Subject: Pallet carrier for our line builders, 80 a year

We supply transport equipment to companies that build assembly lines. They now ask for a wire-guided pallet carrier with a lift deck. It drives under a waiting pallet, picks it up, follows a wire in the floor and sets the pallet down at the next station.

The load is a EUR pallet, 1,200 x 800 mm, lying crosswise, with 1,000 kg whose centre may be 50 mm off in any direction. The stations hold its underside 700 mm above the floor, on arms that reach in from both sides. The way between the stands is 1,350 mm wide up to a height of 600 mm, and 950 mm above that. Please pass under a waiting pallet with at least 30 mm to spare, raise it at least 40 mm clear, and take no more than 6 seconds for the lift.

Overall length is limited to 2,500 mm and empty mass to 750 kg. The carrier must turn within a radius of 2.2 m and travel at 0.7 m/s. Floors are indoor concrete with 5 mm joints and 2% ramps. People walk in these aisles, so at full speed and full load it must stop before anything rigid reaches whoever it touches.

The wire carries 7.3 kHz, or 5.2 kHz on branches. Orders come through loops in the floor. Supply is 24 V, with 1,450 W of motors in all. One charge must last eight hours with the carrier driving half the time, and charging with the covers on must meet EN 62485-3. Our customers' own fitters do the servicing.

We can pay about €20,000 each. You are a sheet-metal and machine shop; as we understand it, your largest mill takes work up to 1,000 mm long, and tooling for the whole carrier must stay under €5,000.

## Design

**What has to fit under the pallet**

The station fixes most of the shape. With the deck down, nothing may stand higher than 670 mm, because the whole carrier passes below a pallet at 700. Above 600 mm I have 950 mm of width; below that, 1,350. So I want a low, wide body with a narrow lift in the middle. I set the deck at 660 mm lowered and 760 raised. The body is 1,000 mm wide and 1,600 long, with hoods 520 high at both ends, and the lift spans 860 mm.

For running gear I compare two layouts. Two driven wheels at mid-length with castors at the corners would turn in the smallest circle. But that puts more than three wheels on a floor with 5 mm joints, so it needs springing. It also takes two motors and two gearboxes, and fills the middle where the lift must stand. One steered drive wheel in front and two fixed load wheels behind always stand on the floor. With 90° of steering to each side, this carrier turns about the middle of its rear axle. The bumper's front corner then sweeps 1.94 m, which is inside 2.2, so I take the three-wheeler. The wheelbase is 1,200 mm and the track 760.

Taking the empty carrier as 600 kg centred at mid-length, and the load 50 mm forward, the drive wheel carries 1,000 x 700/1,200 + 325 = 908 kg, or 8.9 kN. Its 250 x 80 polyurethane tyre is rated for 1,200 kg. Each 200 x 80 load wheel sees under 500 kg of its 900.

Three wheels can tip over a front corner. A leg under each rail ends in an adjustable glide 12 mm above the floor. It lies 406 mm outside the tipping line, so it catches the carrier after 1.7°. The glide screws up by 12 mm as the tyre wears.

**The wheel that drives and steers**

Rolling resistance at 2% and a 2% ramp each take 1,600 x 9.81 x 0.02 = 314 N, together 628 N. An 800 W motor gives 4.2 N m at 1,800 rpm. Through 30:1 at 95% that is 120 N m, or 958 N at the tyre, and 0.785 m/s.

An upright motor over the wheel is the usual layout. With brake and encoder it is 253 mm long. Standing on the steering sprocket, whose top is at 391 mm, it would reach 644 and leave 26 mm for the hood and its clearance. It would also block the hole that the cables need. So the motor lies behind the wheel, with its shaft parallel to the axle, and two spur stages (18:108 and 18:90) join them. The brake loads the teeth harder than the motor: 12 N m x 6 on an 18 mm radius is 4 kN, and 4,000/(25 x 2 x 0.31) = 258 MPa at the tooth root. The gears are therefore case-hardened 16MnCr5.

The gear case is the one piece worth a pattern. It is sand-cast iron with at least 1° of draft, and the same casting holds bearings, motor and steering flange. Its cover is cut from aluminium plate.

The case hangs from a crossed-roller slewing ring under a 20 mm plate. The wheel pushes that plate upward, so four M12 bolts hold it down, at about 2.2 kN each; a hard stop shifts the pull to the rear pair, at about 4.3 under the static wheel load. Turning the loaded wheel at standstill takes roughly 0.6 x 8,900 N x 0.025 m = 134 N m. A 150 W worm motor and a 15:60 chain give 110 N m rated and 198 peak, so standing turns run on the peak. The worm holds the wheel without a brake. Five cables rise through the hollow steering hub and lie in loops under the hood, which take the twist.

**Raising 1,000 kg by 100 mm**

A scissor with 600 mm arms, starting 100 mm high, stands at 9.6°. Its actuator would have to push 10.4/tan 9.6° = 61 kN. Direct lifting needs only 10.4 kN, including about 65 kg of deck. Four stock cylinders of 25 mm bore do it at 10,400/(4 x 491 x 0.92) = 5.8 MPa; with 10 bar lost in the flow divider that is 68 bar, and the relief valve opens at 100. The pump gives 2.4 l/min, so the deck rises at 20 mm/s. With the load 50 mm off both ways, the worst cylinder holds about 82 bar. Each has its own load-holding valve set to 130, so oil cannot cross the divider and let the deck lean.

Two 39.6 mm chromed posts guide the deck in bronze bushes. At full height each post still fills its lower bush. The posts must stand parallel, but the 1,600 mm frame does not fit a 1,000 mm mill. The deck, at 840 x 800 mm, does, so both post sockets are bored in it in one clamping. Each guide stands on slotted shims on the unmachined frame, can shift 2 mm each way, and is screwed down once its post is in it.

Two beams 800 mm long bear under all three of the pallet's runners. The load goes down to two cross tubes welded under the side rails. A rail of 60 x 100 x 4 mm tube sees about 51 MPa from the load at its worst place.

**Stopping inside the bumper**

The brake gives 12 x 30/0.125 = 2,880 N, which is 1.8 m/s², or 1.6 down a 2% ramp. From 0.785 m/s the carrier needs 0.19 m, plus 0.05 m while relays and brake act. A foam block that gives 60% of its depth would have to be over 400 mm deep across the full width. I use a springy strip instead: 3 mm polycarbonate faced with rubber, bent round the front 450 mm ahead of the wall, on two hinged arms. Its lower edge stands 50 mm above the floor: at 30, about 3 mm of wear on the drive tyre would set it down at the foot of a ramp. A touch slackens a cord, a spring swings a blade away from two proximity switches, and both stop channels open. For side hits, a cord at each corner opens both channels at a switch of its own. The rear band stands out only about 200 mm, so I hold reversing to 0.19 m/s.

**Battery, signals and sheet metal**

The mass limit leaves room for lead-acid cells and the price asks for them: twelve of 2 V and 210 Ah, 172 kg, under the rear hood. Thirty slots in that hood give 236 cm² of vent. The standard asks for 28 x 0.055 x 12 x 10.5 = 194.

Antenna housings are phenolic laminate, which the wire's field passes through. Four 100 x 160 mm cards lie stacked in a rack under the front hood.

At 80 a year and €5,000, press tools are out. The frame is sawn tube welded in a jig; hoods, walls and covers are laser-cut and bent. Motors, pump, cylinders, ring and switches are bought.

**Building and servicing it**

The frame is welded and painted first. Load wheels, drive panel and side-wall switches go in next, then the steering plate from above and the drive unit from below, the guides and hydraulics, the deck, the electrics and the bumpers. The battery and then the hoods come last. For service, the hoods come off with two star knobs each, a hatch opens over the pump, and once the column covers are off, the top's side plates slide out to reach the cylinders. The tyre hub sits on a taper with two threads for a puller.

**Against the brief**

- Load of 1,000 kg, 50 mm off centre: met by calculation for tyres and cylinders (82 bar of 180). The rails' 51 MPa is far below their yield of 235, but fatigue at their welds is still to be worked out; deck and posts to be tested under load.
- Under the pallet: met, 40 mm against 30. Raised: met, 60 mm less tyre squash, and less 10.5 at the pallet's front edge on a worn drive tyre, against 40. Lift time: met, 5 s of 6.
- Way between stands: met, about 1,205 mm of 1,350 at the bumper and 860 of 950 above 600 mm.
- Length: met, 2,259 mm of 2,500 over the rivets. Turning radius: met, 1.94 m of 2.2.
- Mass: about 600 kg of 750 by estimate, to be weighed.
- Speed: met, 0.785 m/s, or 0.71 with 12 mm of tyre wear, against 0.7.
- Ramps and joints: drive force met by calculation, 628 N of 958; floor clearance to be tested on new tyres and on worn ones. At the foot of a ramp the front skirt loses 14 mm of the roughly 39 that sag leaves it, and 12 mm of wear on the drive tyre takes 12 x 1,900/1,200 = 19, so 6 mm is left.
- Stopping: 0.24 m plus about 20 mm to trip, against roughly 340 mm of usable bumper travel; to be tested, also with a shoe, which reaches further under an edge at 50 mm than under one at 30. Side hits in a curve: missed. At 34° of steering the front wall swings 0.24 x sin 34° x 1,450/1,200 = 0.16 m sideways, and the band stands only 0.1 m outside it.
- Wire and floor loops: to be tested.
- 24 V and 1,450 W: met, 800 + 500 + 150.
- Eight hours: about 2.2 kWh of the 4 usable (4 h of driving at 450 W, 8 h of controls at 50 W), to be tested.
- EN 62485-3: outlet area met, 236 cm² against 194, for a finishing charge of up to 10.5 A; the air's way in through the open frame is to be tested.
- Servicing by the customers' fitters: access is drawn, but a fitter has yet to try changing tyre, cylinder and battery.
- Price and tooling: not costed; parts, hours, pattern and welding jig must be added up against €20,000 and €5,000 before release. The single casting pattern, bent sheet, lead-acid cells and stock cylinders serve them.

Weak spots: the stop circuit has two channels but no certified performance level. A hard stop in a tight turn could lift a wheel, so speed drops to 0.19 m/s beyond 34° of steering; that limit is untried.

Three needs are still missed, and the model that follows has no remedy for them yet. All three hold up its release, as does the bumper's test with a shoe:

1. Have the stop circuit, from the bumper switches to contactor and brake, assessed for performance level d to EN ISO 13849-1, and replace what falls short. Bought safety relays would add to the price.
2. Make hard stops with the tallest full load, its centre 50 mm off both forward and sideways, at all steering angles, and lower the 34° limit, or the 0.19 m/s beyond it, until no wheel lifts. Curves then take longer.
3. Slow the carrier from a smaller steering angle, until a side hit in a curve also stops short of the walls.

design.py (build123d, millimetres) builds the pieces and their assembly, and ends with product, the parts list, where each made piece names the folder of its shop programs. Its other words: bodies: what moves as one, the first standing still; joins: how the copies of a body hold; joints: a tree, each at 0 in the pose drawn; stops: copies that meet at the end of a range; couples: gears, screws, belts and cables; rolls: how it runs on the floor; springs: their two ends; cables: drawn only; order: each copy with the way it comes from, and how far; show: about six seconds of the product at work; along: threaded on before the wire is fixed; carries: the load of its use; yearly: how many are made in a year; spec: the ratings, loads, sizes and flows of such a product; drives: what moves each axis; tools: tool points with their payload. Part 1 of 6:

FILE: design.py
"""Wire-guided pallet carrier with a lift deck: one steered drive wheel, two load wheels, two lift columns."""

import math

from build123d import *


# Body. x runs across, y rearward from the front wall, z up from the floor.
WIDTH = 1000
LENGTH = 1600
MIDDLE = LENGTH / 2
SILL = 95  # lower edge of the light walls
TOP = 350  # top of frame and walls
WALL = 3
END_PANEL = 4  # it holds M4 threads
WALL_LIP = 25  # flange that the hoods stand on
WALL_RETURN = 40  # flanges that take the end panels
PANEL_SCREWS = [(side * 478, z) for side in (-1, 1) for z in (125, 312)]
RUB_RAIL, RUB_RAIL_WALL, RUB_RAIL_CORNER = (20, 25), 2, 3
STOP_BUTTON = (433, 300)  # y, z on the side wall
MAIN_SWITCH = (1268, 205)
BATTERY_SWITCH, CHARGE_SOCKET = (1268, 160), (1150, 160)  # on the right wall, below the rail
SELECTOR, SELECTOR_BOSS, SELECTOR_SCREWS = (72, 40, 26), 50, 56  # the battery switch's square, the depths of its case and its stud cover; its boss; its screws
SELECTOR_STUDS = [(-16, -16), (16, -16), (0, 18)]  # M10, up and forward from its axis: battery, drives, charge socket
CHARGE_THREAD, CHARGE_TAIL = 30, 26
BUTTON_HOLE = 22.5
HARNESS = (468, 245)  # x, z of the cable way between rail and wall
RINGS_Y = (160, 240, 1160, 1235)  # screws in the side wall
TOP_PLATE, TOP_SEAM = 3, 0.5  # it is parted at the posts, so that its sides slide out for work on cylinders and stop buttons
HATCH, HATCH_COVER, HATCH_Y = (400, 480), (430, 540), 880  # over the hydraulics and the drivers
HATCH_SCREWS = [(x, y) for x in (-150, 150) for y in (-255, 255)]

# Hoods
HOOD_LENGTH = 400
HOOD_HEIGHT = 170
HOOD_SHEET = 2
HANDLE_X, HANDLE_Z = 420, 480
HANDLE_SPAN, HANDLE_REACH, HANDLE_ROD, HANDLE_BEND = 110, 30, 8, 12
HANDLE_THREAD = (4, 12)  # size, depth of the hole
KNOB_X, KNOB_Z = 185, 428
HOOD_BRACKET = (50, 100, 8)
VENT, VENTS_X, VENT_DOWN = (60, 6), (350, 425), 16  # slots in the inner wall for warm air
GAS_VENT, GAS_VENT_PITCH, GAS_VENTS = (100, 8), (112, 14), (6, 5)  # 236 cm2 over the cells' tops, where EN 62485-3 asks 194 for a 10.5 A finishing charge
HOOD_PLUG, HOOD_PLUG_Y = (14, HOOD_SHEET, 0), 22  # a pale cap ahead of the disc: hole, wall, bore
DISC_D, DISC_T, DISC_Y = 180, 3, 180

# Frame of box tube
TUBE_WALL = 4
TUBE_CORNER = 8
FRAME_SCREW = 4  # the thread that a wall of the frame holds
RAIL = (60, 100)
RAIL_X = 410
CROSS = (40, 100)
END_TUBE_Y = 34
CROSS_Y = (575, 1195)
RAIL_IN, RAIL_OUT = RAIL_X - RAIL[0] / 2, RAIL_X + RAIL[0] / 2
RAIL_START = END_TUBE_Y + CROSS[0] / 2
UNDER = TOP - RAIL[1]  # underside of the rails
PLATE = 12  # pads and feet
BEARER = (60, 60)
BEARER_X = 205
PAD_WIDTH, PAD_Y = 40, (105, 412)
RIB = 5
RIBS_Y = (135, 540, 1060, 1465)
RIB_HOLE = 40
GROMMET_LIP = (2, 2)  # how far a grommet's flange laps over its hole, and how thick it is
TOP_SCREWS_Y = (450, 550, 1050, 1150)  # of the side plates, in the rails
TOP_SCREW_X, TOP_SCREW_OFF = 260, -6  # of the top plate, in the cross tubes
STRIP_SPAN = 110  # between the screws of a terminal strip or the flow divider
STRIPS_Y = (325, 1295)
RACK_SCREWS_Y = (80, 225)
HORN_Y = 1520
CORNER_SCREW_X = 320  # in the end tubes, for the rack and the switch panel

# Running gear
STEER_Y = 250
WHEELBASE = 1200
TRACK = 760
LEG_Y, GLIDE, GLIDE_GAP = 200, (50, 15), 12  # a leg under each rail catches the front corner after 1.7 degrees of tilt; the gap is set on a level floor
GLIDE_STUD, GLIDE_HEXAGON, GLIDE_TRAVEL = (16, 45), (24, 8), 12  # it screws up by this much as the tyre wears, and a thin nut of the same hexagon locks it
GLIDE_Z = GLIDE_GAP + GLIDE[1] + GLIDE_HEXAGON[1]
LEG_FOOT = GLIDE_Z + GLIDE_TRAVEL + GLIDE_HEXAGON[1]
AXLE_Y = STEER_Y + WHEELBASE
TYRE_WIDTH = 80
DRIVE_TYRE = (250, 170)  # outside and seat of a press-on band
LOAD_TYRE = (200, 140)
PRESS = 0.04  # what a pressed part is larger than its bore
BAND_PRESS = 0.09  # before the seat is knurled
BUSH_PRESS = 0.08
JOURNAL, HOUSING = 0.012, 0.02  # k5 under a bearing's inner ring, N7 round a pressed outer ring
SLIP = 0.04  # what a sliding part is smaller than its bore
LEAD_IN = 1
EDGE_BREAK = 0.3  # at 45 degrees, on the cut edges of large pieces that a hand meets
FORK_GAP, FORK_PLATE, FORK_LENGTH = 90, 10, 256
FORK_BOLTS = [(x, y) for x in (-20, 20) for y in (-112, 112)]
LOAD_BEARING = (30, 72, 19)  # 6306
LOAD_BEARING_GAP = 27
SPACER_D, SPACER_PLAY = 38, 0.25
AXLE_STUB = 14  # outside the cheek, for the keeper
KEEPER = (70, 25, 5)
KEEPER_BITE, KEEPER_SCREWS = 5, 44

# Gearbox. Its own X runs rearward from the wheel axis, Y up and Z along the axle
SLOW_MODULE, LAY_PINION_TEETH, WHEEL_GEAR_TEETH = 2, 18, 90
FAST_MODULE, MOTOR_PINION_TEETH, LAY_GEAR_TEETH = 1.5, 18, 108
BACKLASH = 0.12
LAY_X = SLOW_MODULE * (LAY_PINION_TEETH + WHEEL_GEAR_TEETH) / 2
MOTOR_X = LAY_X + FAST_MODULE * (MOTOR_PINION_TEETH + LAY_GEAR_TEETH) / 2
CASE_R = (108, 95)  # round the wheel shaft and round the motor
CASE_WALL = 12
CASE_DRAFT = 1.5
CASE_STOCK = 3
COVER_FACE, COVER_T, GASKET = -124, 25, 0.5
CASE_JOINT = COVER_FACE + GASKET
CASE_PARTING = CASE_JOINT - CASE_STOCK
FIXTURE_HOLES = [(x, y) for x in (-48, 48) for y in (122, 152)]  # in the neck's web; they hold the casting on the mill
CASE_FLOOR, CASE_BACK, MOTOR_FACE = -56, -46, -43
WHEEL_BOSS_D, WHEEL_BOSS_END = 94, -12
LAY_BOSS_D, LAY_BOSS_END = 66, -66
NECK_WIDTH = 166
FLANGE_UNDER, FLANGE_TOP, FLANGE_R = 168, 195, 82
CASE_PILOT = 60
MOTOR_PAD, MOTOR_SPIGOT, MOTOR_BOLTS = 134, 60, 102
CASE_DOWEL, DOWEL_DEPTH, COVER_THREAD = (6, 20), 12, (6, 20)
DOWEL_SLOT = (7, CASE_DOWEL[0] + SLIP, 11)  # length, width and depth; one dowel places the cover, and the other, in this slot, only keeps it from turning
OIL_PORTS = [(0, -83), (MOTOR_X, 62), (MOTOR_X + 50, -10)]  # drain, breather and level plug, M10 x 1; the oil stands 14.5 under the shafts, so that all bearings and the seal's lip dip
INNER_TAPER = (35, 72, 18.25, 17, 15, 17)  # 30207: bore, outside, width, cone, cup, rollers
OUTER_TAPER = (30, 62, 17.25, 16, 14, 16)  # 30206
INNER_CUP = -22  # where the back of the 30207 cup seats
LAY_BEARING, LAY_FLOAT = (20, 47, 14), 0.4  # 6204
SHIM = (50, 62, 1)  # DIN 988, behind the outer cup; chosen for 0.05 of end play
RELIEF = 1.5  # behind a bearing, so that only its outer ring is touched
SEAL = (35, 52, 7)
HUB_Z, HUB_TAPER, TAPER_START = (-8, 38), 10, -10
HUB_SEAT = 33  # the diameter that the key's depth is measured from
PULLER_THREAD, PULLER_HOLES = (10, 24), [(0, y) for y in (-45, 45)]  # size and depth; a bar puller on these presses on the slackened end screw
SHAFT_COLLAR = 46
WHEEL_GEAR_BORE, WHEEL_GEAR_Z, WHEEL_GEAR_HUB = 36, (-122, -93), (60, 4)
LAY_GEAR_BORE, LAY_GEAR_Z = 25, (-90, -68)
LAY_PINION_Z = (-120, -90)
MOTOR_SHAFT, MOTOR_PINION_Z = 12, (-91, -67)
HUB_KEY, WHEEL_GEAR_KEY, LAY_KEY = (8, 7, 36, 4), (10, 8, 25, 5), (8, 7, 18, 4)  # DIN 6885 A: width, height, length, depth in the shaft
MOTOR_KEY, BRAKE_KEY, SPROCKET_KEY = (4, 4, 20, 2.5), (5, 5, 16, 3), (6, 6, 20, 3.5)
KEY_ROOF = 0.3
END_WASHER = (56, 8)
MOTOR_D, MOTOR_LENGTH, MOTOR_FLANGE = 125, 190, 8
MOTOR_SEAT = MOTOR_FACE + GASKET
BONDED_SEAL = (8.7, 14, 1)  # under the motor's screws, whose holes open into the oil
BRAKE_D, BRAKE_LENGTH, BRAKE_PCD, BRAKE_BORE = 103, 42.8, 90, 14
RELEASE_YOKE, RELEASE_Z, RELEASE_REACH = (4, 10), 34, 104  # the hand release: its strap, where it pivots on the brake, and its knob
RELEASE_SWITCH = (30, 18, 13)  # beside the strap, which keeps its plunger in while the brake can close
ENCODER_D, ENCODER_LENGTH, ENCODER_SCREWS, ENCODER_BORE = 48, 20, 60, 8

# Steering. z is measured from the floor
SLEW = (115, 240, 28)
SLEW_RACE, SLEW_STEP = 178, 4
SLEW_INNER_PCD, SLEW_OUTER_PCD, SLEW_SCREWS = 139, 215, 8
SLEW_Z = DRIVE_TYRE[0] / 2 + FLANGE_TOP
STEER_PLATE_X, STEER_PLATE_HALF, STEER_PLATE_T, STEER_PLATE_HOLE = (-235, 270), 136, 20, 170
STEER_PLATE_TOP = TOP + STEER_PLATE_T
STEER_PLATE_BOLTS = [(x * BEARER_X, y * 122) for x in (-1, 1) for y in (-1, 1)]
SLEW_RECESS = SLEW_Z + SLEW_STEP + SLEW[2] - TOP
SLEW_COUNTERBORE = (18, 10.5)
HUB_D, HUB_SPIGOT, HUB_BORE, HUB_MOUTH = 160, 100, 44, 80
HUB_CABLES = [(2, 11, 9), (-9, 8, 9), (-3, -14, 5), (11, -8, 5), (13, 2, 5)]  # x, y, d: both motor leads, antenna, encoder, brake
CABLE_BUSH = (-21, 12)  # its underside below the flange, and its height
WHEEL_GUARD, WHEEL_GUARD_Z, WHEEL_GUARD_FLAP = (130, 280), 256, (125, 34)  # across and along the wheel; its underside; the flap on the case's neck
WHEEL_GUARD_SCREWS = [(x, y) for x, y in FIXTURE_HOLES if y > 150]
TIE_SLOT, TIES = (4, 6), [(0, -100, 0, 14), (0, -55, 0, 14), (24, 66, -25, 34), (48, 116, -25, 38), (62, 36, -55, 26)]  # x, y, turn and span of each cable tie
CHAIN_PITCH, CHAIN_ROLLER, CHAIN_INSIDE, CHAIN_LINKS = 12.7, 8.51, 7.75, 74  # 08B-1
SMALL_TEETH, LARGE_TEETH = 15, 60
SPROCKET_Z, SPROCKET_T = 385, 6
CHAIN_Z = SPROCKET_Z + SPROCKET_T / 2
STEER_RANGE, STEER_STOP = 90, 95
STOP_R = 100  # circle of the stop screws and the switch flags
LIMIT_ANGLE, FLAG = 20, 6
BRIDGE_T, BRIDGE_HEIGHT, BRIDGE_SPAN, BRIDGE_FEET, BRIDGE_WIDTH = 5, 52, 146, 218, 100
BRIDGE_BOLTS = [(x, y) for x in (-28, 28) for y in (-94, 94)]
WORM_SCREWS, WORM_SHAFT = 76, 20
GUARD_POST, GUARD_GAP, GUARD_HOLE, GUARD_NOTCH = 45, 3, 64, (148, 29)
GUARD_SKIRT = 28  # its grommet reaches into the hub's mouth, so that no finger gets past the cables
GUARD_POSTS = [(x, y) for x in (-118, 118) for y in (-115, 115)]

# Lift
COLUMN_X = 325
COLUMN = (210, 400)
COLUMN_SHEET = 2
COLUMN_BOTTOM = 420  # lowered, it leaves room for a finger over the top plate
COLUMN_SCREW_Z = 515
COLUMN_TOP_SCREWS, COLUMN_SEAM = [(x, 625) for x in (-72, 72)], -50
SHROUD, SHROUD_TOP = (198, 372), 500
DECK_TOP = 700
LIFT_DOWN, LIFT_UP = 40, 60
BEAM, BEAM_T, BEAM_LENGTH = (110, 40), 5, 800
HEAD_T, HEAD_WIDTH = 8, 190
HEAD_TOP = DECK_TOP - BEAM[1]
HEAD_UNDER = HEAD_TOP - HEAD_T
TIE, TIE_Y = (80, 40), 65
RAM_Y = 120  # the cylinders and all below
RAM_BORE, RAM_ROD, RAM_TUBE, RAM_STROKE, RAM_CLOSED = 25, 16, 35, 110, 240
RAM_PIN, RAM_EYE, RAM_EYE_WIDTH = 16, 32, 20
RAM_PORTS, RAM_PORT_TOP, G14 = (35, 161), 27.5, 13.2
BANJO_D, SPOUT = 20, (26, 0, 12)  # where a hose meets its banjo
RAM_OUT = (RAM_STROKE - LIFT_DOWN - LIFT_UP) / 2 + LIFT_DOWN
BASE_T, FACED = 15, 2  # a guide's flange is faced this deep after it is welded round its tube
GUIDE_SHIM = (24, 11, 2)  # square, slot, usual height; a pack under each screw takes up what welding leaves, and plumbs the guide within 0.02 degrees
GUIDE_FLOAT, GUIDE_WASHER = 2, (10.5, 25, 4)  # how far a guide may shift each way on its base to meet its post
BASE_TOP = UNDER + BASE_T
GUIDE_SEAT = BASE_TOP + GUIDE_SHIM[2]
BASE_X, BASE_LENGTH = (240, 372), 320
LUG_T, LUG_WIDTH, LUG_GAP, LUG_BORE = 10, 38, 21, 16.25
LUG_REACH = (HEAD_UNDER - BASE_TOP - RAM_CLOSED - RAM_OUT) / 2
POST_D, POST_PLAY = 40, 0.4  # pressing the bushes in and the chrome take 0.09 of it, and the rest lets the posts stand 0.06 degrees out of parallel
SPIGOT = (36, 60)  # the post's top, in a bore that is finished after the deck is welded
POST_WASHER = (84, 8)  # the lift's upper stop, and the flag of both limit switches, which it keeps 14 from the guide tube
GUIDE_D, GUIDE_BORE, GUIDE_Z = 60, 44, (190, 500)
BUSH_D, BUSH_LENGTH = 50, 40
GUIDE_FLANGE, GUIDE_BOLTS = 94, 68
POST_BOTTOM = GUIDE_Z[0] - LIFT_UP
HEAD_PAD = (130, 160, 20)
PUMP_TRAY = (400, 280, 6)
PUMP_X, PUMP_FEET, BUFFER = 20, [(x, y) for x in (-110, 110) for y in (-72, 72)], (25, 20)
LIFT_BRACKET_X, LIFT_BRACKET_SCREWS = 50, [(70, y) for y in (-14, 14)]  # inward from the post
MARKER_X, MARKER_SCREWS, MARKER_FOOT = 120, [(x, 200) for x in (-13, 13)], 70

# Bumpers
BUMPER_REACH, BUMPER_HALF = 450, 600
BUMPER_TUCK = 14  # how far the ends turn back in
FRONT_BAND = (250, 123, 22, 0)  # corner radius, straight end, rivets in a row, and how far its arms are set back
REAR_BAND = (150, 130, 20, 130)  # a short one, as the carrier only creeps backward
BAND_Z, FRONT_SKIRT_Z, REAR_SKIRT_Z = (85, 235), 50, 30  # its own weight, the hinges' play and the loaded tyre bring the nose 11 lower, and 12 of wear on the drive tyre another 19
FACING_T, STRIP_T = 2, 3  # a loaded stop against a wall bends the strip to about 30 MPa, half of its yield
RIVET_D, RIVET_PITCH, RIVET_ROWS = 5, 75, (100, 215)
ARM_T, ARM_HEIGHT, ARM_Z = 8, 44, 200
ARM_LENGTH = 170  # from the hinge to the clamp's screws; the arm swings 35 degrees outward when the band is pushed flat
ARM_Y, ARM_SCREWS_Y, ARM_DOWELS_Y, ARM_DOWEL = (66, 130), (87, 109), (74, 122), (6, 16)  # the hinge's bracket on the side wall; the dowels keep the nose up
ARM_PAD, ARM_PAD_Y = (68, 40, 8), sum(ARM_Y) / 2  # inside the wall
KNUCKLE_D, KNUCKLE_LEAD, ARM_BUSH, ARM_BUSH_FLANGE = 20, 0.5, (8, 12, 12), (16, 2)
HINGE_T, HINGE_OUT, HINGE_PLAY = 4, 31, 0.6  # the bracket's sheet, how far its ears stand out, and the knuckle's play between them
HINGE_HEIGHT = ARM_HEIGHT + 2 * ARM_BUSH_FLANGE[1] + HINGE_PLAY + 2 * HINGE_T
ARM_STOP, ARM_STOP_AT = (20, 35), 74  # a buffer that keeps the arm off the lamp, and the band from swaying
CLAMP = (40, 3)
EYE_SLEEVE = (6.2, 8, 11, 1)  # bore, outside and flange; it takes a screw's preload off the strip
EYE_GRIP = STRIP_T + 0.5  # the eye nut's flat face clears the curved strip
CLAMP_BACK, CLAMP_SCREWS_Z = 30, (105, 160, 215)  # from the band's end
BOX, BOX_SHEET, BOX_Z = (225, 80, 52), 2, 297
BOX_SCREWS = [(side * 98, 271) for side in (-1, 1)]
BOX_CABLES, BOX_CABLE_HOLE = [(side * 88, 308) for side in (-1, 1)], 24
SOCKET, SOCKET_SCREWS, SOCKET_CABLE_X = (124, 40, 14), 108, -42
RESET_X, RESET_HOLE = 88, 16.5
BLADE_T, BLADE_WIDTH, BLADE_TIP, BLADE_DROP, BLADE_RISE = 4, 50, 26, 140, 50
PIVOT = (-19, 272)  # y, z; the pivot and all in the box
PIVOT_D, PIVOT_BORE = 6, 6.2
SPRING_UP, SPRING_D, SPRING_WIRE, SPRING_FITTED, SPRING_FREE, SPRING_COILS = 28, 11, 0.8, 30, 45, 10
BLADE_SWITCH = (-17, 44)  # y, and z above the pivot; the flange covers half of its face, and swings 5 clear of it
BLADE_SCREW_UP = 48
CORD_Z = PIVOT[1] - BLADE_DROP + 10
CORNER_EYE = 580  # of a corner's cord, round the band from its middle
CORD_SWITCH_AT, CORD_GUIDE = (180, 160), (9, 35)  # x, z on the end panel, and the tube that leads a corner's cord out
CORD_SWITCH, CORD_SWITCH_UP = (30, 44, 22), 34  # behind the panel; its case stands above the sweep of the drive unit's encoder
CORD_HEAD, CORD_PLUNGER = (16, 7), (5, 9, 20)  # the flat head under the case; the plunger's diameter, its bore's depth and its reach
BACKING_SCREWS = {6: [(side * 103, 123) for side in (-1, 1)], 4: [(side * x, z) for x, z in ((63, 103), (20, 137)) for side in (-1, 1)]}
BACKING, BACKING_Z = (240, 52, 4), 121  # it stiffens the panel where blade and band strike it
LAMP_X, LAMP_Z, LAMP_D, LAMP_BRACKET_T = 500, 185, 76, 3
LAMP_CABLE, LAMP_CABLE_HOLE = -22, 10
LAMP_SCREWS, LAMP_FEET = [(20, y) for y in (-18, 18)], [(-50, y) for y in (-30, 30)]

# Battery and electrics
CELL, CELL_POLES, CELL_GRID = (93, 158, 330), 90, (6, 2)
POLE, POLE_SCREW = (22, 12), (10, 18, 8)  # a pole in its sleeve, with the moulded eye of its link; thread, length and insulated head of its screw
TRAY, TRAY_T = (572, 324, 330), 3
BAY_Y, BAY_FLOOR, BAY_T, BAY_WIDTH = (1207, 1554), 60, 4, 584
BAY_MIDDLE = sum(BAY_Y) / 2
DRIVE_PANEL, DRIVE_PANEL_AT = (420, 160, 8), (50, 160)
DRIVE_PANEL_SCREWS = [(x, y) for x in (-195, 195) for y in (-65, 65)]
CHOPPER, CHOPPER_X = (190, 110, 65), 80
AMPLIFIER, AMPLIFIER_X = (140, 90, 40), -105
SWITCH_PANEL_X, SWITCH_PANEL_Y, SWITCH_PANEL_T = (296, 440), (1222, 1586), 5
PLUG_AT, FUSE_AT, CONTACTOR_AT, BRANCH_AT = (335, 1350), (335, 1505), (405, 1420), (400, 1310)
PLUG_SCREWS, FUSE_SCREWS, CONTACTOR_SCREWS, BRANCH_SCREWS = 60, 84, 76, 76
MOTOR_SOCKET_Y = RACK_SCREWS_Y[1] - PLUG_SCREWS / 2  # on the right rail; the drive unit's power leads part here
CARD, CARD_T, CARD_HOLES = (100, 160), 1.6, [(x, y) for x in (-45, 45) for y in (-74, 74)]  # Eurocard
RACK_AT, RACK_T, RACK_HEIGHT = (-345, 150), 2, 130
RACK_X, RACK_Y = (-435, -285), (20, 252)
CARD_PLUGS = (-52, -14, 24, 54)  # along both long edges
CARD_LIFT, CARD_GAP, CARD_FOOT = 10, 30, 4.2
CARDS_Z = [TOP + RACK_T + CARD_LIFT + k * (CARD_GAP + CARD_T) for k in range(4)]
ANTENNA, ANTENNA_Z, ANTENNA_LID = (180, 60, 30), 70, 3
ANTENNA_COILS, COIL = (-55, 0, 55), (20, 18)  # they lie across the guide wire, as its field does under the carrier
LINK_X, LINK_COILS = -195, (-40, 40)  # the antenna of the data link; its coils stand upright, over the loops in the floor
ANTENNA_SCREWS = [(x, 19) for x in (-75, 75)]
ANTENNA_LID_SCREWS = [(x, -19) for x in (-80, 80)]
ANTENNA_POCKET, ANTENNA_POCKET_Y, ANTENNA_POCKET_R = (144, 34, 24), -7, 6
ANTENNA_CABLE = (6, 16)  # the hole, and how far it lies from the back
ANTENNA_AHEAD, ANTENNA_ARM_T = 150, 4
SENSOR_D, SENSOR_LENGTH, SENSOR_GAP, BRACKET_T = 12, 45, 2, 3  # M12 x 1

# The load: EUR pallet with a collar
PALLET, PALLET_X, COLLAR, CRATE_HEIGHT = (1200, 800, 144), 25, (200, 20), 160

# ISO 4762 and ISO 7380 heads: diameter, height, key; clearance holes
CAP_HEADS = {3: (5.5, 3, 2.5), 4: (7, 4, 3), 5: (8.5, 5, 4), 6: (10, 6, 5), 8: (13, 8, 6), 10: (16, 10, 8), 12: (18, 12, 10), 16: (24, 16, 14)}
BUTTON_HEADS = {3: (5.7, 1.65, 2), 4: (7.6, 2.2, 2.5), 5: (9.5, 2.75, 3), 6: (10.5, 3.3, 4), 8: (14, 4.4, 5)}
CLEAR = {3: 3.4, 4: 4.5, 5: 5.5, 6: 6.6, 8: 9, 10: 11, 12: 13.5, 16: 17.5}
CLINCH = {4: (5.4, 7.9, 2), 5: (6.4, 8.7, 2), 6: (8.7, 11, 4)}  # self-clinching nuts: hole, body, height

SIDES = (-1, 1)
UP = (Align.CENTER, Align.CENTER, Align.MIN)
DOWN = (Align.CENTER, Align.CENTER, Align.MAX)
CUT = Mode.SUBTRACT


# Shared sketches and features

def polar(r, angle, x=0.0):
    return (x + r * math.cos(math.radians(angle)), r * math.sin(math.radians(angle)))


def circle_of(pcd, count, start=0.0):
    return [polar(pcd / 2, start + 360 * k / count) for k in range(count)]


def square_of(side, x=0.0):
    return [(x + a * side / 2, b * side / 2) for a in SIDES for b in SIDES]


def facing(origin, way, across=None):
    """A place whose z points along way."""
    return Plane(origin, x_dir=across, z_dir=way).location


def block(x, y, z):
    """A box between pairs of coordinates."""
    return Solid.make_box(abs(x[1] - x[0]), abs(y[1] - y[0]), abs(z[1] - z[0]), Plane((min(x), min(y), min(z))))


def rod(d, start, end):
    """A cylinder from point to point."""
    way = Vector(end) - Vector(start)
    return Solid.make_cylinder(d / 2, way.length, Plane(start, z_dir=way))


def drilled(d, depth, mouth, way):
    """A blind hole with the drill's point."""
    return facing(mouth, way) * revolved([(0, 0), (d / 2, 0), (d / 2, depth), (0, depth + 0.3 * d)])


def revolved(profile):
    """The solid that a half section of (r, z) points sweeps about z."""
    with BuildPart() as solid:
        with BuildSketch(Plane.XZ):
            with BuildLine():
                Polyline(*profile, close=True)
            make_face()
        revolve(axis=Axis.Z)
    return solid.part


def stepped(start, *steps, lead=LEAD_IN):
    """A turned shape along z from start, each step (diameter, end); its outer corners have a lead-in."""
    sizes, profile = [0, *(d for d, _ in steps), 0], [(0, start)]
    for (d, end), before, after in zip(steps, sizes, sizes[2:]):
        first, last = (min(lead, (d - other) / 4) for other in (before, after))
        profile += [(d / 2 - first, start), (d / 2, start + first)] if first > 0.2 else [(d / 2, start)]
        profile += [(d / 2, end - last), (d / 2 - last, end)] if last > 0.2 else [(d / 2, end)]
        start = end
    return revolved([*profile, (0, start)])


def bored(start, *steps, lead=LEAD_IN):
    """The room of a through bore, each step (diameter, end), with a lead-in at both mouths."""
    profile = [(0, start)]
    for d, end in steps:
        profile += [(d / 2, start), (d / 2, end)]
        start = end
    (r0, z0), (r1, z1) = profile[1], profile[-1]
    return revolved([profile[0], (r0 + lead, z0), (r0, z0 + lead), *profile[2:-1], (r1, z1 - lead), (r1 + lead, z1), (0, z1)])


def bent(line, t, r=None):
    """The section of a sheet t thick whose middle runs along line, with bends of inside radius r."""
    with BuildLine() as middle:
        FilletPolyline(*line, radius=(r or t) + t / 2)
    with BuildSketch() as section:
        with BuildLine():
            offset(middle.wire(), t / 2, side=Side.BOTH, kind=Kind.ARC)
        make_face()
        for end, next_to in ((line[0], line[1]), (line[-1], line[-2])):
            with Locations(Location(end, math.degrees(math.atan2(end[1] - next_to[1], end[0] - next_to[0])))):
                Rectangle(t, 1.5 * t, align=(Align.MIN, Align.CENTER), mode=CUT)
    return section.sketch


def channel(width, height, t, r=None):
    """A bent U, with its back on y = 0."""
    x = (width - t) / 2
    return bent([(-x, height), (-x, t / 2), (x, t / 2), (x, height)], t, r)


def pan(length, width, height, t):
    """A tray folded from one blank, with its bottom on z = 0 and closed corners."""
    with BuildPart() as tray:
        for plane, across, along, lap in ((Plane.YZ, width, length, 0), (Plane.XZ, length, width, t + 0.2)):
            with BuildSketch(plane):
                add(channel(across, height, t))
            extrude(amount=along / 2 - 2 * t, both=True)
            with BuildSketch(plane):
                with Locations(*[(side * (across - t) / 2, height) for side in SIDES]):
                    Rectangle(t, height - 2.5 * t, align=(Align.CENTER, Align.MAX))
            extrude(amount=along / 2 - lap, both=True)
    return tray.part


def box_tube(size, length, plane, wall=TUBE_WALL, corner=TUBE_CORNER):
    """Hollow section, centred on the origin."""
    with BuildPart() as tube:
        with BuildSketch(plane):
            RectangleRounded(*size, corner)
            RectangleRounded(size[0] - 2 * wall, size[1] - 2 * wall, corner - wall, mode=CUT)
        extrude(amount=length / 2, both=True)
    return tube.part


def keyway(key, d, z):
    """The pocket for a key on the +x side of a shaft."""
    width, _, length, depth = key
    with BuildPart() as pocket:
        with BuildSketch(Plane.YZ.offset(d / 2 - depth)):
            with Locations((0, z)):
                SlotOverall(length, width, rotation=90)
        extrude(amount=2 * depth)
    return pocket.part


def key_roof(key, d):
    """How far from the axis a hub's keyway reaches."""
    return d / 2 - key[3] + key[1] + KEY_ROOF


def hub_keyway(key, d, z):
    return block((0, key_roof(key, d)), (-key[0] / 2, key[0] / 2), z)


def toothed(tooth, teeth):
    """A wheel's outline from the edges of one pitch."""
    return Face(Wire([edge.rotate(Axis.Z, 360 * k / teeth) for k in range(teeth) for edge in tooth]))


def involute(module, teeth):
    """A spur gear's outline at 20 degrees, with a tooth on +x."""
    pitch = module * teeth / 2
    base, tip, root = pitch * math.cos(math.radians(20)), pitch + module, pitch - 1.25 * module
    roll = lambda r: math.tan(math.acos(base / r)) - math.acos(base / r)
    half = lambda r: math.degrees((math.pi * module / 2 - BACKLASH) / 2 / pitch + roll(pitch) - roll(max(r, base)))
    flank = lambda r, side, step=0: polar(r, 360 * step / teeth + side * half(r))
    low = max(base, root)
    with BuildLine() as tooth:
        for side in SIDES:
            ThreePointArc(*(flank(r, side) for r in (low, (low + tip) / 2, tip)))
            if low > root:
                Line(flank(root, side), flank(low, side))
        ThreePointArc(flank(tip, -1), flank(tip, 0), flank(tip, 1))
        Line(flank(root, 1), flank(root, -1, 1))
    return toothed(tooth.edges(), teeth)


def pitch_radius(teeth):
    return CHAIN_PITCH / 2 / math.sin(math.pi / teeth)


def chain_teeth(teeth):
    """A sprocket's outline to ISO 606, with a roller's seat on +x."""
    pitch, seat = pitch_radius(teeth), 0.51 * CHAIN_ROLLER
    span = 70 - 45 / teeth
    foot = Vector(pitch, 0) + Vector(polar(seat, 180 - span))
    tip = Vector(polar(pitch + 2.6, 180 / teeth - math.degrees(0.7 / pitch)))
    turn = lambda p, side, step=0: Vector(p.X, side * p.Y).rotate(Axis.Z, 360 * step / teeth)
    with BuildLine() as tooth:
        ThreePointArc(turn(foot, -1), (pitch - seat, 0), foot)
        Polyline(foot, tip, turn(tip, -1, 1), turn(foot, -1, 1))
    return toothed(tooth.edges(), teeth)


def chain_lay():
    """The distance between the sprockets that the chain gives, and its pins with the large sprocket on the origin."""
    large, small, centres = pitch_radius(LARGE_TEETH), pitch_radius(SMALL_TEETH), 200.0
    for _ in range(30):
        lean = math.asin((large - small) / centres)
        wrap = SMALL_TEETH * (0.5 - lean / math.pi)
        run = (CHAIN_LINKS - wrap - LARGE_TEETH * (0.5 + lean / math.pi)) / 2
        centres = run * CHAIN_PITCH / math.cos(lean)
    lean, pins = math.degrees(lean), []
    for s in range(CHAIN_LINKS):
        if s < run:
            pins.append(Vector(polar(large, 90 - lean)) + Vector(polar(s * CHAIN_PITCH, -lean)))
        elif s < run + wrap:
            pins.append(Vector(polar(small, 90 - lean - (s - run) * 360 / SMALL_TEETH, centres)))
        elif s < 2 * run + wrap:
            pins.append(Vector(polar(small, lean - 90, centres)) - Vector(polar((s - run - wrap) * CHAIN_PITCH, lean)))
        else:
            pins.append(Vector(polar(large, lean - 90 - (s - 2 * run - wrap) * 360 / LARGE_TEETH)))
    return centres, pins


CHAIN_CENTRES, CHAIN_PINS = chain_lay()
LARGE_PHASE = math.degrees(math.atan2(CHAIN_PINS[0].Y, CHAIN_PINS[0].X)) % (360 / LARGE_TEETH)
SMALL_PHASE = next(math.degrees(math.atan2(p.Y, p.X - CHAIN_CENTRES)) for p in CHAIN_PINS if p.X > CHAIN_CENTRES + 0.97 * pitch_radius(SMALL_TEETH))
SMALL_PHASE += (SMALL_TEETH + 1) / 2 * 360 / SMALL_TEETH  # its set screw faces the open end of the bridge
STEER_MOTOR_X = round(CHAIN_CENTRES)  # the bridge's slots take up the rest


# Frame

RAIL_SCREWS_Y = sorted({*RACK_SCREWS_Y, *TOP_SCREWS_Y, HORN_Y, MOTOR_SOCKET_Y - PLUG_SCREWS / 2, *(y + side * STRIP_SPAN / 2 for y in STRIPS_Y for side in SIDES)})


def make_rail():
    with BuildPart() as rail:
        add(box_tube(RAIL, LENGTH - 2 * RAIL_START, Plane.XZ))
        with Locations(*[(0, y - MIDDLE, RAIL[1] / 2) for y in RAIL_SCREWS_Y]):
            Hole(FRAME_SCREW / 2, TUBE_WALL)
    return rail.part


def make_end_tube():
    with BuildPart() as tube:
        add(box_tube(CROSS, 2 * RAIL_OUT, Plane.YZ))
        with Locations((-CORNER_SCREW_X, 0, CROSS[1] / 2)):
            Hole(FRAME_SCREW / 2, TUBE_WALL)
        with Locations(*[facing((x, -CROSS[0] / 2, z - TOP + CROSS[1] / 2), (0, -1, 0)) for x, z in BOX_CABLES]):
            Hole(BOX_CABLE_HOLE / 2, TUBE_WALL)  # the switch box's cables run inside the tube
    return tube.part


def make_cross_tube():
    with BuildPart() as tube:
        add(box_tube(CROSS, 2 * RAIL_IN, Plane.YZ))
        with Locations(*[(side * TOP_SCREW_X, TOP_SCREW_OFF, CROSS[1] / 2) for side in SIDES]):
            Hole(FRAME_SCREW / 2, TUBE_WALL)
    return tube.part


def make_lift_tube():
    with BuildPart() as tube:
        add(box_tube(RAIL, 2 * RAIL_OUT, Plane.YZ))
        with Locations(*[(side * STRIP_SPAN / 2, 0, RAIL[1] / 2) for side in SIDES]):
            Hole(FRAME_SCREW / 2, TUBE_WALL)
        with Locations(*[facing((MARKER_X + x, -RAIL[0] / 2, z - UNDER + RAIL[1] / 2), (0, -1, 0)) for x, z in MARKER_SCREWS]):
            Hole(FRAME_SCREW / 2, TUBE_WALL)
    return tube.part


BEARER_Y = (RAIL_START, CROSS_Y[0] - CROSS[0] / 2)


def make_bearer():
    with BuildPart() as bearer:
        add(box_tube(BEARER, BEARER_Y[1] - BEARER_Y[0], Plane.XZ))
        with Locations(*[(0, STEER_Y + y - sum(BEARER_Y) / 2, BEARER[1] / 2) for _, y in STEER_PLATE_BOLTS[:2]]):
            Hole(16 / 2, TUBE_WALL)  # room for the bolts' tips
    return bearer.part


def make_steering_pad():
    with BuildPart() as pad:
        with BuildSketch():
            with Locations((0, sum(PAD_Y) / 2 - STEER_Y)):
                RectangleRounded(PAD_WIDTH, PAD_Y[1] - PAD_Y[0], 3)
            with Locations(*[(0, y) for _, y in STEER_PLATE_BOLTS[:2]]):
                Circle(12 / 2, mode=CUT)
        extrude(amount=PLATE)
    return pad.part


def make_wheel_pad():
    """About the wheel's centre; it lies under the rail and the end tube."""
    inner, outer = -FORK_GAP / 2 - FORK_PLATE, RAIL_OUT - TUBE_CORNER - 4 - TRACK / 2
    with BuildPart() as pad:
        with BuildSketch():
            with Locations(((inner + outer) / 2, 0)):
                RectangleRounded(outer - inner, FORK_LENGTH + 12, 6)
            with Locations(*FORK_BOLTS):
                Circle(10 / 2, mode=CUT)
        extrude(amount=PLATE / 2, both=True)
    return pad.part


def make_leg():
    with BuildPart() as leg:
        add(box_tube(CROSS, UNDER - LEG_FOOT - PLATE, Plane.XY))
    return leg.part


def make_leg_foot():
    with BuildPart() as foot:
        with BuildSketch():
            RectangleRounded(CROSS[0] + 10, CROSS[1] + 10, TUBE_CORNER)
            Circle(GLIDE_STUD[0] / 2, mode=CUT)
        extrude(amount=PLATE)
    return foot.part


def make_rib():
    """Between the rail and the wall; its foot carries the rub rail."""
    out, high = WIDTH / 2 - WALL - RAIL_OUT, TOP - WALL - SILL
    with BuildPart() as rib:
        with BuildSketch():
            Polygon((out - RUB_RAIL[0], 0), (out, 0), (out, high - 8), (out - 8, high), (0, high), (0, 100), align=None)
            with Locations((HARNESS[0] - RAIL_OUT, HARNESS[1] - SILL)):
                Circle(RIB_HOLE / 2, mode=CUT)
        extrude(amount=RIB / 2, both=True)
    return rib.part


def make_rub_rail():
    with BuildPart() as rail:
        add(box_tube(RUB_RAIL, LENGTH - 2 * END_PANEL, Plane.XZ, RUB_RAIL_WALL, RUB_RAIL_CORNER))
    return rail.part


def side_wall(buttons, *more):
    """The left wall, with its outer face on x = 0."""
    half = MIDDLE - END_PANEL
    with BuildPart() as wall:
        with BuildSketch(Plane.XZ):
            add(bent([(WALL / 2, SILL), (WALL / 2, TOP - WALL / 2), (WALL_LIP, TOP - WALL / 2)], WALL))
        extrude(amount=half - 2 * WALL, both=True)
        with BuildSketch(Plane.XY.offset(SILL)):
            add(channel(2 * half, WALL_RETURN, WALL), rotation=-90)
        extrude(amount=TOP - SILL - 2 * WALL)
        holes = [*((*at, BUTTON_HOLE) for at in buttons), *more, *((y, HARNESS[1], CLEAR[5]) for y in RINGS_Y)]
        holes += [(at, ARM_Z, d) for d, places in ((CLEAR[6], ARM_SCREWS_Y), (ARM_DOWEL[0], ARM_DOWELS_Y)) for y in places for at in (y, LENGTH - REAR_BAND[3] - y)]
        for y, z, d in holes:
            add(rod(d, (0, y - MIDDLE, z), (WALL, y - MIDDLE, z)), mode=CUT)
        for x, z, d in [(*at, CLINCH[6][0]) for at in PANEL_SCREWS[:2]] + [(-LAMP_X - LAMP_CABLE, LAMP_Z, LAMP_CABLE_HOLE)]:
            add(rod(d, (WIDTH / 2 + x, -half, z), (WIDTH / 2 + x, half, z)), mode=CUT)
    return wall.part


def make_left_wall():
    return side_wall([STOP_BUTTON, MAIN_SWITCH])


def make_right_wall():
    """Like the left one, with the battery's switch and socket for the main switch"""
    screws = [(y, BATTERY_SWITCH[1] + z, CLEAR[5]) for y, z in square_of(SELECTOR_SCREWS, BATTERY_SWITCH[0])]
    return mirror(side_wall([STOP_BUTTON], (*BATTERY_SWITCH, SELECTOR_BOSS + 0.5), *screws, (*CHARGE_SOCKET, CHARGE_THREAD + 0.5)), Plane.YZ)


def arm_pad_blank():
    with BuildPart() as pad:
        with BuildSketch():
            RectangleRounded(*ARM_PAD[:2], 4)
            with Locations(*[(y - ARM_PAD_Y, 0) for y in ARM_SCREWS_Y]):
                Circle(6 / 2, mode=CUT)
        extrude(amount=ARM_PAD[2] / 2, both=True)
    return pad.part


def make_arm_pad():
    """It takes the screws and the dowels of a bumper's hinge."""
    with BuildPart() as pad:
        add(arm_pad_blank())
        with Locations(*[(y - ARM_PAD_Y, 0) for y in ARM_DOWELS_Y]):
            Hole(ARM_DOWEL[0] / 2)
    return pad.part


def make_hood_bracket():
    width, height, t = HOOD_BRACKET
    with BuildPart() as bracket:
        with BuildSketch() as outline:
            with Locations((10, height / 2)):
                Rectangle(width, height)
            fillet(outline.vertices().group_by(Axis.Y)[-1], 8)
            with Locations((0, KNOB_Z - TOP)):
                Circle(8 / 2, mode=CUT)
        extrude(amount=t / 2, both=True)
    return bracket.part


def make_pump_tray():
    with BuildPart() as tray:
        with BuildSketch():
            RectangleRounded(*PUMP_TRAY[:2], 10)
            with Locations(*[(PUMP_X + x, y) for x, y in PUMP_FEET]):
                Circle(6 / 2, mode=CUT)
        extrude(amount=PUMP_TRAY[2])
    return tray.part


def make_battery_cradle():
    span = BAY_Y[1] - BAY_Y[0]
    with BuildPart() as cradle:
        with BuildSketch(Plane.YZ):
            add(channel(span, UNDER - BAY_FLOOR, BAY_T))
        extrude(amount=BAY_WIDTH / 2, both=True)
        for x, z in DRIVE_PANEL_SCREWS:
            x, z = DRIVE_PANEL_AT[0] + x, DRIVE_PANEL_AT[1] + z - BAY_FLOOR
            add(rod(FRAME_SCREW, (x, -span / 2, z), (x, BAY_T - span / 2, z)), mode=CUT)
        for x, z in [(middle + x, z) for middle in (0, LINK_X) for x, z in ANTENNA_SCREWS]:
            add(rod(CLINCH[5][0], (x, span / 2, ANTENNA_Z + z - BAY_FLOOR), (x, span / 2 - BAY_T, ANTENNA_Z + z - BAY_FLOOR)), mode=CUT)
        with GridLocations(BAY_WIDTH / 3, 1, 3, 1):
            Hole(60 / 2)  # air and drain
    return cradle.part


def make_bay_partition():
    with BuildPart() as partition:
        with BuildSketch() as outline:
            Rectangle(BAY_Y[1] - BAY_Y[0] - 2 * BAY_T, UNDER - BAY_FLOOR - BAY_T - PLATE - 8, align=(Align.CENTER, Align.MIN))
            chamfer(outline.vertices().group_by(Axis.Y)[0], 2 * BAY_T)
        extrude(amount=BAY_T / 2, both=True)
    return partition.part


# Panels and hoods

def make_end_panel():
    """Its outer face lies on z = 0, and y is the height above the floor."""
    with BuildPart() as panel:
        with BuildSketch():
            with Locations((0, (SILL + TOP) / 2)):
                RectangleRounded(WIDTH, TOP - SILL, 2)
            holes = [(*at, CLEAR[6]) for at in PANEL_SCREWS] + [(*at, BOX_CABLE_HOLE) for at in BOX_CABLES] + [(*at, 4) for at in BOX_SCREWS]
            holes += [(*at, CLEAR[d]) for d, places in BACKING_SCREWS.items() for at in places] + [(side * CORD_SWITCH_AT[0], CORD_SWITCH_AT[1], SENSOR_D + 0.5) for side in SIDES]
            holes += [(0, PIVOT[1] + up, 4) for up in (SPRING_UP, BLADE_SCREW_UP)]
            holes += [(side * (LAMP_X + x), LAMP_Z + y, d) for side in SIDES for x, y, d in [(LAMP_CABLE, 0, LAMP_CABLE_HOLE), *((*at, 4) for at in LAMP_FEET)]]
            for x, y, d in holes:
                with Locations((x, y)):
                    Circle(d / 2, mode=CUT)
        extrude(amount=-END_PANEL)
    return panel.part


def make_backing_plate():
    with BuildPart() as plate:
        with BuildSketch():
            RectangleRounded(*BACKING[:2], 4)
            for d, places in BACKING_SCREWS.items():
                with Locations(*[(x, z - BACKING_Z) for x, z in places]):
                    Circle(d / 2, mode=CUT)
        extrude(amount=BACKING[2])
    return plate.part


TOP_SCREWS = [(side * TOP_SCREW_X, y + TOP_SCREW_OFF) for side in SIDES for y in CROSS_Y]


def top_outline(start, end):
    """The share of the top between two values of x, round the columns."""
    with BuildSketch() as outline:
        with Locations(((start + end) / 2, 0)):
            RectangleRounded(end - start, LENGTH - 2 * HOOD_LENGTH - 2, 2)
        with GridLocations(2 * COLUMN_X, 1, 2, 1):
            RectangleRounded(SHROUD[0] - 8, SHROUD[1] - 8, 5, mode=CUT)
    return outline.sketch


def make_top_plate():
    with BuildPart() as plate:
        with BuildSketch():
            add(top_outline(TOP_SEAM / 2 - COLUMN_X, COLUMN_X - TOP_SEAM / 2))
            with Locations(*[(x, y - MIDDLE) for x, y in TOP_SCREWS]):
                Circle(CLEAR[FRAME_SCREW] / 2, mode=CUT)
            with Locations((0, HATCH_Y - MIDDLE)):
                RectangleRounded(*HATCH, 15, mode=CUT)
                with Locations(*HATCH_SCREWS):
                    Circle(CLINCH[6][0] / 2, mode=CUT)
        extrude(amount=TOP_PLATE)
    return plate.part


def make_side_plate():
    with BuildPart() as plate:
        with BuildSketch():
            add(top_outline(COLUMN_X + TOP_SEAM / 2, WIDTH / 2))
            with Locations(*[(RAIL_X, y - MIDDLE) for y in TOP_SCREWS_Y]):
                Circle(CLEAR[FRAME_SCREW] / 2, mode=CUT)
        extrude(amount=TOP_PLATE)
    return plate.part


def make_hatch_cover():
    with BuildPart() as cover:
        with BuildSketch():
            RectangleRounded(*HATCH_COVER, 10)
            with Locations(*HATCH_SCREWS):
                Circle(CLEAR[6] / 2, mode=CUT)
        extrude(amount=TOP_PLATE)
    return cover.part


def make_shroud():
    """Half of the fixed sleeve that a column's cover slides over."""
    with BuildPart() as shroud:
        with BuildSketch():
            add(channel(SHROUD[1], (SHROUD[0] - TOP_SEAM) / 2, COLUMN_SHEET))
        extrude(amount=SHROUD_TOP - TOP - TOP_PLATE)
    return shroud.part


def hood_shell():
    """Its top lies on z = 0."""
    with BuildPart() as hood:
        add(pan(WIDTH, HOOD_LENGTH, HOOD_HEIGHT, HOOD_SHEET), rotation=(180, 0, 0))
        with BuildSketch(Plane.XZ.offset(-HOOD_LENGTH / 2)):
            with Locations(*[(side * x, -VENT_DOWN) for side in SIDES for x in VENTS_X]):
                SlotOverall(*VENT)
        extrude(amount=HOOD_SHEET, mode=CUT)
        handles = [(side * HANDLE_X + end * HANDLE_SPAN / 2, -1, HANDLE_Z, CLEAR[4]) for side in SIDES for end in SIDES]
        for x, wall, z, d in handles + [(side * KNOB_X, 1, KNOB_Z, CLEAR[8]) for side in SIDES]:
            with Locations(facing((x, wall * HOOD_LENGTH / 2, z - TOP - HOOD_HEIGHT), (0, wall, 0))):
                Hole(d / 2, HOOD_SHEET)
    return hood.part


def make_hood():
    with BuildPart() as hood:
        add(hood_shell())
        with Locations((0, HOOD_PLUG_Y - HOOD_LENGTH / 2)):
            Hole(HOOD_PLUG[0] / 2, HOOD_SHEET)
    return hood.part


def make_battery_hood():
    """Air rises through the open frame, and takes the charging gas out by the slots at the top of the outer wall."""
    with BuildPart() as hood:
        add(hood_shell())
        with BuildSketch(Plane.XZ.offset(HOOD_LENGTH / 2)):
            with Locations((0, -VENT_DOWN)):
                with GridLocations(*GAS_VENT_PITCH, *GAS_VENTS, align=(Align.CENTER, Align.MAX)):
                    SlotOverall(*GAS_VENT)
        extrude(amount=-HOOD_SHEET, mode=CUT)
    return hood.part


def make_handle():
    half = HANDLE_SPAN / 2
    with BuildPart() as handle:
        with BuildLine(Plane.XZ) as bow:
            FilletPolyline((-half, 0), (-half, HANDLE_REACH), (half, HANDLE_REACH), (half, 0), radius=HANDLE_BEND)
        with BuildSketch():
            with Locations((-half, 0)):
                Circle(HANDLE_ROD / 2)
        sweep(path=bow.wire())
        add([drilled(*HANDLE_THREAD, (side * half, 0, 0), (0, 0, 1)) for side in SIDES], mode=CUT)
    return handle.part


def make_hood_disc():
    with BuildPart() as disc:
        Cylinder(DISC_D / 2, DISC_T, align=UP)
    return disc.part


# Load wheels

FORK_TOP = UNDER - PLATE - FORK_PLATE - LOAD_TYRE[0] / 2  # underside of the fork's plate, above the axle
KEEPER_Y = LOAD_BEARING[0] / 2 - KEEPER_BITE + KEEPER[1] / 2
AXLE_HALF = FORK_GAP / 2 + FORK_PLATE
BEARING_OUT = LOAD_BEARING_GAP / 2 + LOAD_BEARING[2]
OUTER_SPACER = FORK_GAP / 2 - BEARING_OUT - SPACER_PLAY


def make_fork_plate():
    with BuildPart() as plate:
        with BuildSketch():
            RectangleRounded(FORK_GAP + 2 * FORK_PLATE, FORK_LENGTH, 6)
            with Locations(*FORK_BOLTS):
                Circle(CLEAR[10] / 2, mode=CUT)
        extrude(amount=FORK_PLATE)
    return plate.part

def make_fork_cheek():
    with BuildPart() as cheek:
        with BuildSketch() as outline:
            Polygon((-30, -34), (30, -34), (85, FORK_TOP), (-85, FORK_TOP), align=None)
            fillet(outline.vertices().group_by(Axis.Y)[0], 20)
            Circle(LOAD_BEARING[0] / 2 + 0.1, mode=CUT)
            with Locations(*[(side * KEEPER_SCREWS / 2, KEEPER_Y) for side in SIDES]):
                Circle(6 / 2, mode=CUT)
        extrude(amount=FORK_PLATE / 2, both=True)
    return cheek.part


HUB_GROOVE = (75, 2.65)  # DIN 472, 72 x 2.5
HUB_GROOVES_Z = [side * (BEARING_OUT + HUB_GROOVE[1] / 2) for side in SIDES]


def load_hub_blank():
    half, seat = TYRE_WIDTH / 2, LOAD_BEARING[1] - HOUSING
    with BuildPart() as hub:
        add(stepped(-half, (LOAD_TYRE[1] + BAND_PRESS, half)))
        add(bored(-half, (seat, -LOAD_BEARING_GAP / 2), (LOAD_BEARING[1] - 10, LOAD_BEARING_GAP / 2), (seat, half)), mode=CUT)
    return hub.part


def make_load_hub():
    with BuildPart() as hub:
        add(load_hub_blank())
        with Locations(*[(0, 0, z) for z in HUB_GROOVES_Z]):
            Cylinder(HUB_GROOVE[0] / 2, HUB_GROOVE[1], mode=CUT)
    return hub.part


AXLE_STEPS, KEEPER_SLOT = (-AXLE_HALF, (LOAD_BEARING[0] - SLIP, AXLE_HALF + AXLE_STUB)), (AXLE_HALF, AXLE_HALF + KEEPER[2] + 0.2)


def make_load_axle():
    d = LOAD_BEARING[0]
    with BuildPart() as axle:
        add(stepped(*AXLE_STEPS))
        add(block((-d, d), (d / 2 - KEEPER_BITE, d), KEEPER_SLOT), mode=CUT)
    return axle.part


def spacer(length):
    with BuildPart() as ring:
        add(stepped(0, (SPACER_D, length), lead=0.5))
        add(bored(0, (LOAD_BEARING[0] + 0.2, length), lead=0.5), mode=CUT)
    return ring.part


def make_inner_spacer():
    return spacer(LOAD_BEARING_GAP)


def make_outer_spacer():
    return spacer(OUTER_SPACER)


def make_keeper():
    with BuildPart() as keeper:
        with BuildSketch():
            RectangleRounded(*KEEPER[:2], 3)
            with GridLocations(KEEPER_SCREWS, 1, 2, 1):
                Circle(CLEAR[6] / 2, mode=CUT)
        extrude(amount=KEEPER[2])
    return keeper.part


# Gearbox

CASE_LEAN = math.degrees(math.asin((CASE_R[0] - CASE_R[1]) / MOTOR_X))
RIM_R = [r - CASE_WALL / 2 for r in CASE_R]
rim_point = lambda share, side: (share * MOTOR_X + polar(RIM_R[0] + share * (RIM_R[1] - RIM_R[0]), 90 - CASE_LEAN)[0],
                                 side * polar(RIM_R[0] + share * (RIM_R[1] - RIM_R[0]), 90 - CASE_LEAN)[1])
ARM_BOLTS = [polar(RIM_R[0], 180 + side * 28) for side in SIDES]
COVER_BOLTS = [rim_point(share, side) for share in (0, 0.5, 1) for side in SIDES] + [polar(RIM_R[1], side * 30, MOTOR_X) for side in SIDES]
COVER_DOWELS = [polar(RIM_R[0], 125), polar(RIM_R[1], -58, MOTOR_X)]
DOWEL_SLOT_AT = Plane(Vector(COVER_DOWELS[1]), x_dir=Vector(COVER_DOWELS[1]) - Vector(COVER_DOWELS[0]))  # along the line of the dowels
FLANGE_BOLTS = circle_of(SLEW_INNER_PCD, SLEW_SCREWS, 180 / SLEW_SCREWS)
LAY_FLOOR = LAY_BOSS_END + LAY_BEARING[2]
OUTER_CUP = COVER_FACE - OUTER_TAPER[2]
SEAL_FLOOR = INNER_CUP + RELIEF
INNER_SEAT = INNER_TAPER[1] - HOUSING
COVER_SEATS = [(0, OUTER_TAPER[1], OUTER_TAPER[2] + SHIM[2]), (LAY_X, LAY_BEARING[1], LAY_BEARING[2] + LAY_FLOAT)]  # x, H7 bore, depth


def case_outline(inset=0.0):
    """Two circles and their tangents."""
    big, small = (r - inset for r in CASE_R)
    a = 90 - CASE_LEAN
    with BuildSketch() as outline:
        with BuildLine():
            ThreePointArc(polar(big, a), (-big, 0), polar(big, -a))
            Line(polar(big, -a), polar(small, -a, MOTOR_X))
            ThreePointArc(polar(small, -a, MOTOR_X), (MOTOR_X + small, 0), polar(small, a, MOTOR_X))
            Line(polar(small, a, MOTOR_X), polar(big, a))
        make_face()
    return outline.sketch


def drafted(sketch, start, end, draft=CASE_DRAFT):
    """A sketch drawn along z, narrowing as it goes."""
    face = Pos(0, 0, start) * sketch.faces()[0]
    face = face if face.normal_at().Z * (end - start) > 0 else -face
    return extrude(face, abs(end - start), taper=draft, mode=Mode.PRIVATE)


def case_body():
    """The casting's outside, with stock on the joint face, the motor pad, the wheel's boss and the flange."""
    crown = FLANGE_TOP + CASE_STOCK + 2.5
    with BuildSketch() as neck:
        with Locations((0, (FLANGE_UNDER + 10) / 2)):
            Rectangle(NECK_WIDTH - 4, FLANGE_UNDER + 10)
    with BuildSketch() as flange:
        with Locations((0, (FLANGE_UNDER + crown) / 2)):
            RectangleRounded(NECK_WIDTH, crown - FLANGE_UNDER, 5)
    with BuildSketch() as pad:
        with Locations((MOTOR_X, 0)):
            RectangleRounded(MOTOR_PAD, MOTOR_PAD, 25)
    tub = drafted(case_outline(), CASE_PARTING, CASE_BACK)
    with BuildPart() as body:
        add(drafted(flange.sketch, CASE_PARTING, FLANGE_R + 1, 1))
        with BuildSketch(Plane.XZ):  # the flange ends round under the slewing ring
            Circle(FLANGE_R)
            Rectangle(2 * NECK_WIDTH, -2 * CASE_PARTING, align=(Align.CENTER, Align.MAX))
        extrude(amount=-2 * crown, mode=Mode.INTERSECT)
        add(tub.fillet(5, tub.edges().group_by(Axis.Z)[-1]))
        add(drafted(neck.sketch, CASE_PARTING, CASE_BACK))
        add(drafted(pad.sketch, CASE_FLOOR, MOTOR_FACE + CASE_STOCK, 3))
        with Locations((0, 0, CASE_FLOOR)):
            Cone(WHEEL_BOSS_D / 2 + 1, WHEEL_BOSS_D / 2 - 1, WHEEL_BOSS_END + CASE_STOCK - CASE_FLOOR, align=UP)
        back = body.faces().filter_by(Plane.XY).filter_by_position(Axis.Z, CASE_BACK - 1, CASE_BACK + 1)[0]
        fillet([edge for foot in back.inner_wires() for edge in foot.edges()], 2.5)
    return body.part


def case_hollows():
    """The gears' room and the pocket in the neck, as cast."""
    with BuildSketch() as window:
        with Locations((0, FLANGE_UNDER)):
            Rectangle(NECK_WIDTH - 4 - 2 * CASE_WALL, FLANGE_UNDER - 70, align=(Align.CENTER, Align.MAX))
        add(case_outline(), mode=CUT)
        fillet([corner for corner in window.vertices() if abs(corner.X) > NECK_WIDTH / 4], 6)
    with BuildPart() as room:
        add(drafted(case_outline(CASE_WALL), CASE_PARTING, CASE_FLOOR))
        fillet(room.edges().group_by(Axis.Z)[-1], 4)
        with Locations((LAY_X, 0, CASE_FLOOR)):
            Cone(LAY_BOSS_D / 2 - 1, LAY_BOSS_D / 2, CASE_FLOOR - LAY_BOSS_END, align=DOWN, mode=CUT)
        with Locations((0, 0, CASE_FLOOR)):  # the bearing's bore is cast small
            Cone(INNER_TAPER[1] / 2 - 4, INNER_TAPER[1] / 2 - 5.5, INNER_CUP - CASE_STOCK - CASE_FLOOR, align=UP)
    pocket = drafted(window.sketch, CASE_PARTING, CASE_FLOOR)
    return [room.part, pocket.fillet(3, pocket.edges().group_by(Axis.Z)[-1])]


def make_gear_case():
    far = 2 * MOTOR_X
    with BuildPart() as case:
        add(case_body())
        add(case_hollows(), mode=CUT)
        add([rod(CLEAR[6], (x, y, CASE_FLOOR), (x, y, CASE_BACK)) for x, y in FIXTURE_HOLES], mode=CUT)
        split(bisect_by=Plane.XY.offset(CASE_JOINT))
        add(block((-far, far), (FLANGE_TOP, far), (-far, far)), mode=CUT)
        add(block((MOTOR_X - MOTOR_PAD / 2 - 2, far), (-MOTOR_PAD, MOTOR_PAD), (MOTOR_FACE, 0)), mode=CUT)
        add(rod(WHEEL_BOSS_D + 4, (0, 0, WHEEL_BOSS_END), (0, 0, 0)), mode=CUT)
        add(bored(CASE_FLOOR, (INNER_SEAT, INNER_CUP), (INNER_TAPER[1] - 10, SEAL_FLOOR), (SEAL[1], WHEEL_BOSS_END)), mode=CUT)
        add(Pos(LAY_X, 0) * bearing_pocket(LAY_BEARING[1], LAY_BOSS_END, LAY_FLOOR), mode=CUT)
        add(rod(MOTOR_SPIGOT, (MOTOR_X, 0, CASE_FLOOR), (MOTOR_X, 0, MOTOR_FACE)), mode=CUT)
        add([rod(8, (x, y, CASE_FLOOR - 3), (x, y, MOTOR_FACE)) for x, y in square_of(MOTOR_BOLTS, MOTOR_X)], mode=CUT)
        add([drilled(*COVER_THREAD, (x, y, CASE_JOINT), (0, 0, 1)) for x, y in COVER_BOLTS + ARM_BOLTS], mode=CUT)
        add([drilled(CASE_DOWEL[0], DOWEL_DEPTH, (x, y, CASE_JOINT), (0, 0, 1)) for x, y in COVER_DOWELS], mode=CUT)
        for x, z, d in [(0, 0, CASE_PILOT), *((*at, 10) for at in FLANGE_BOLTS)]:
            add(rod(d, (x, FLANGE_UNDER - 2, z), (x, FLANGE_TOP, z)), mode=CUT)
    return case.part


def bearing_pocket(d, mouth, floor):
    """A blind seat along z with a lead-in, and a relief behind the inner ring."""
    way = math.copysign(1, floor - mouth)
    return revolved([(0, mouth), (d / 2 + LEAD_IN, mouth), (d / 2, mouth + way * LEAD_IN), (d / 2, floor), (d / 2 - 4, floor),
                     (d / 2 - 4, floor + way * RELIEF), (0, floor + way * RELIEF)])
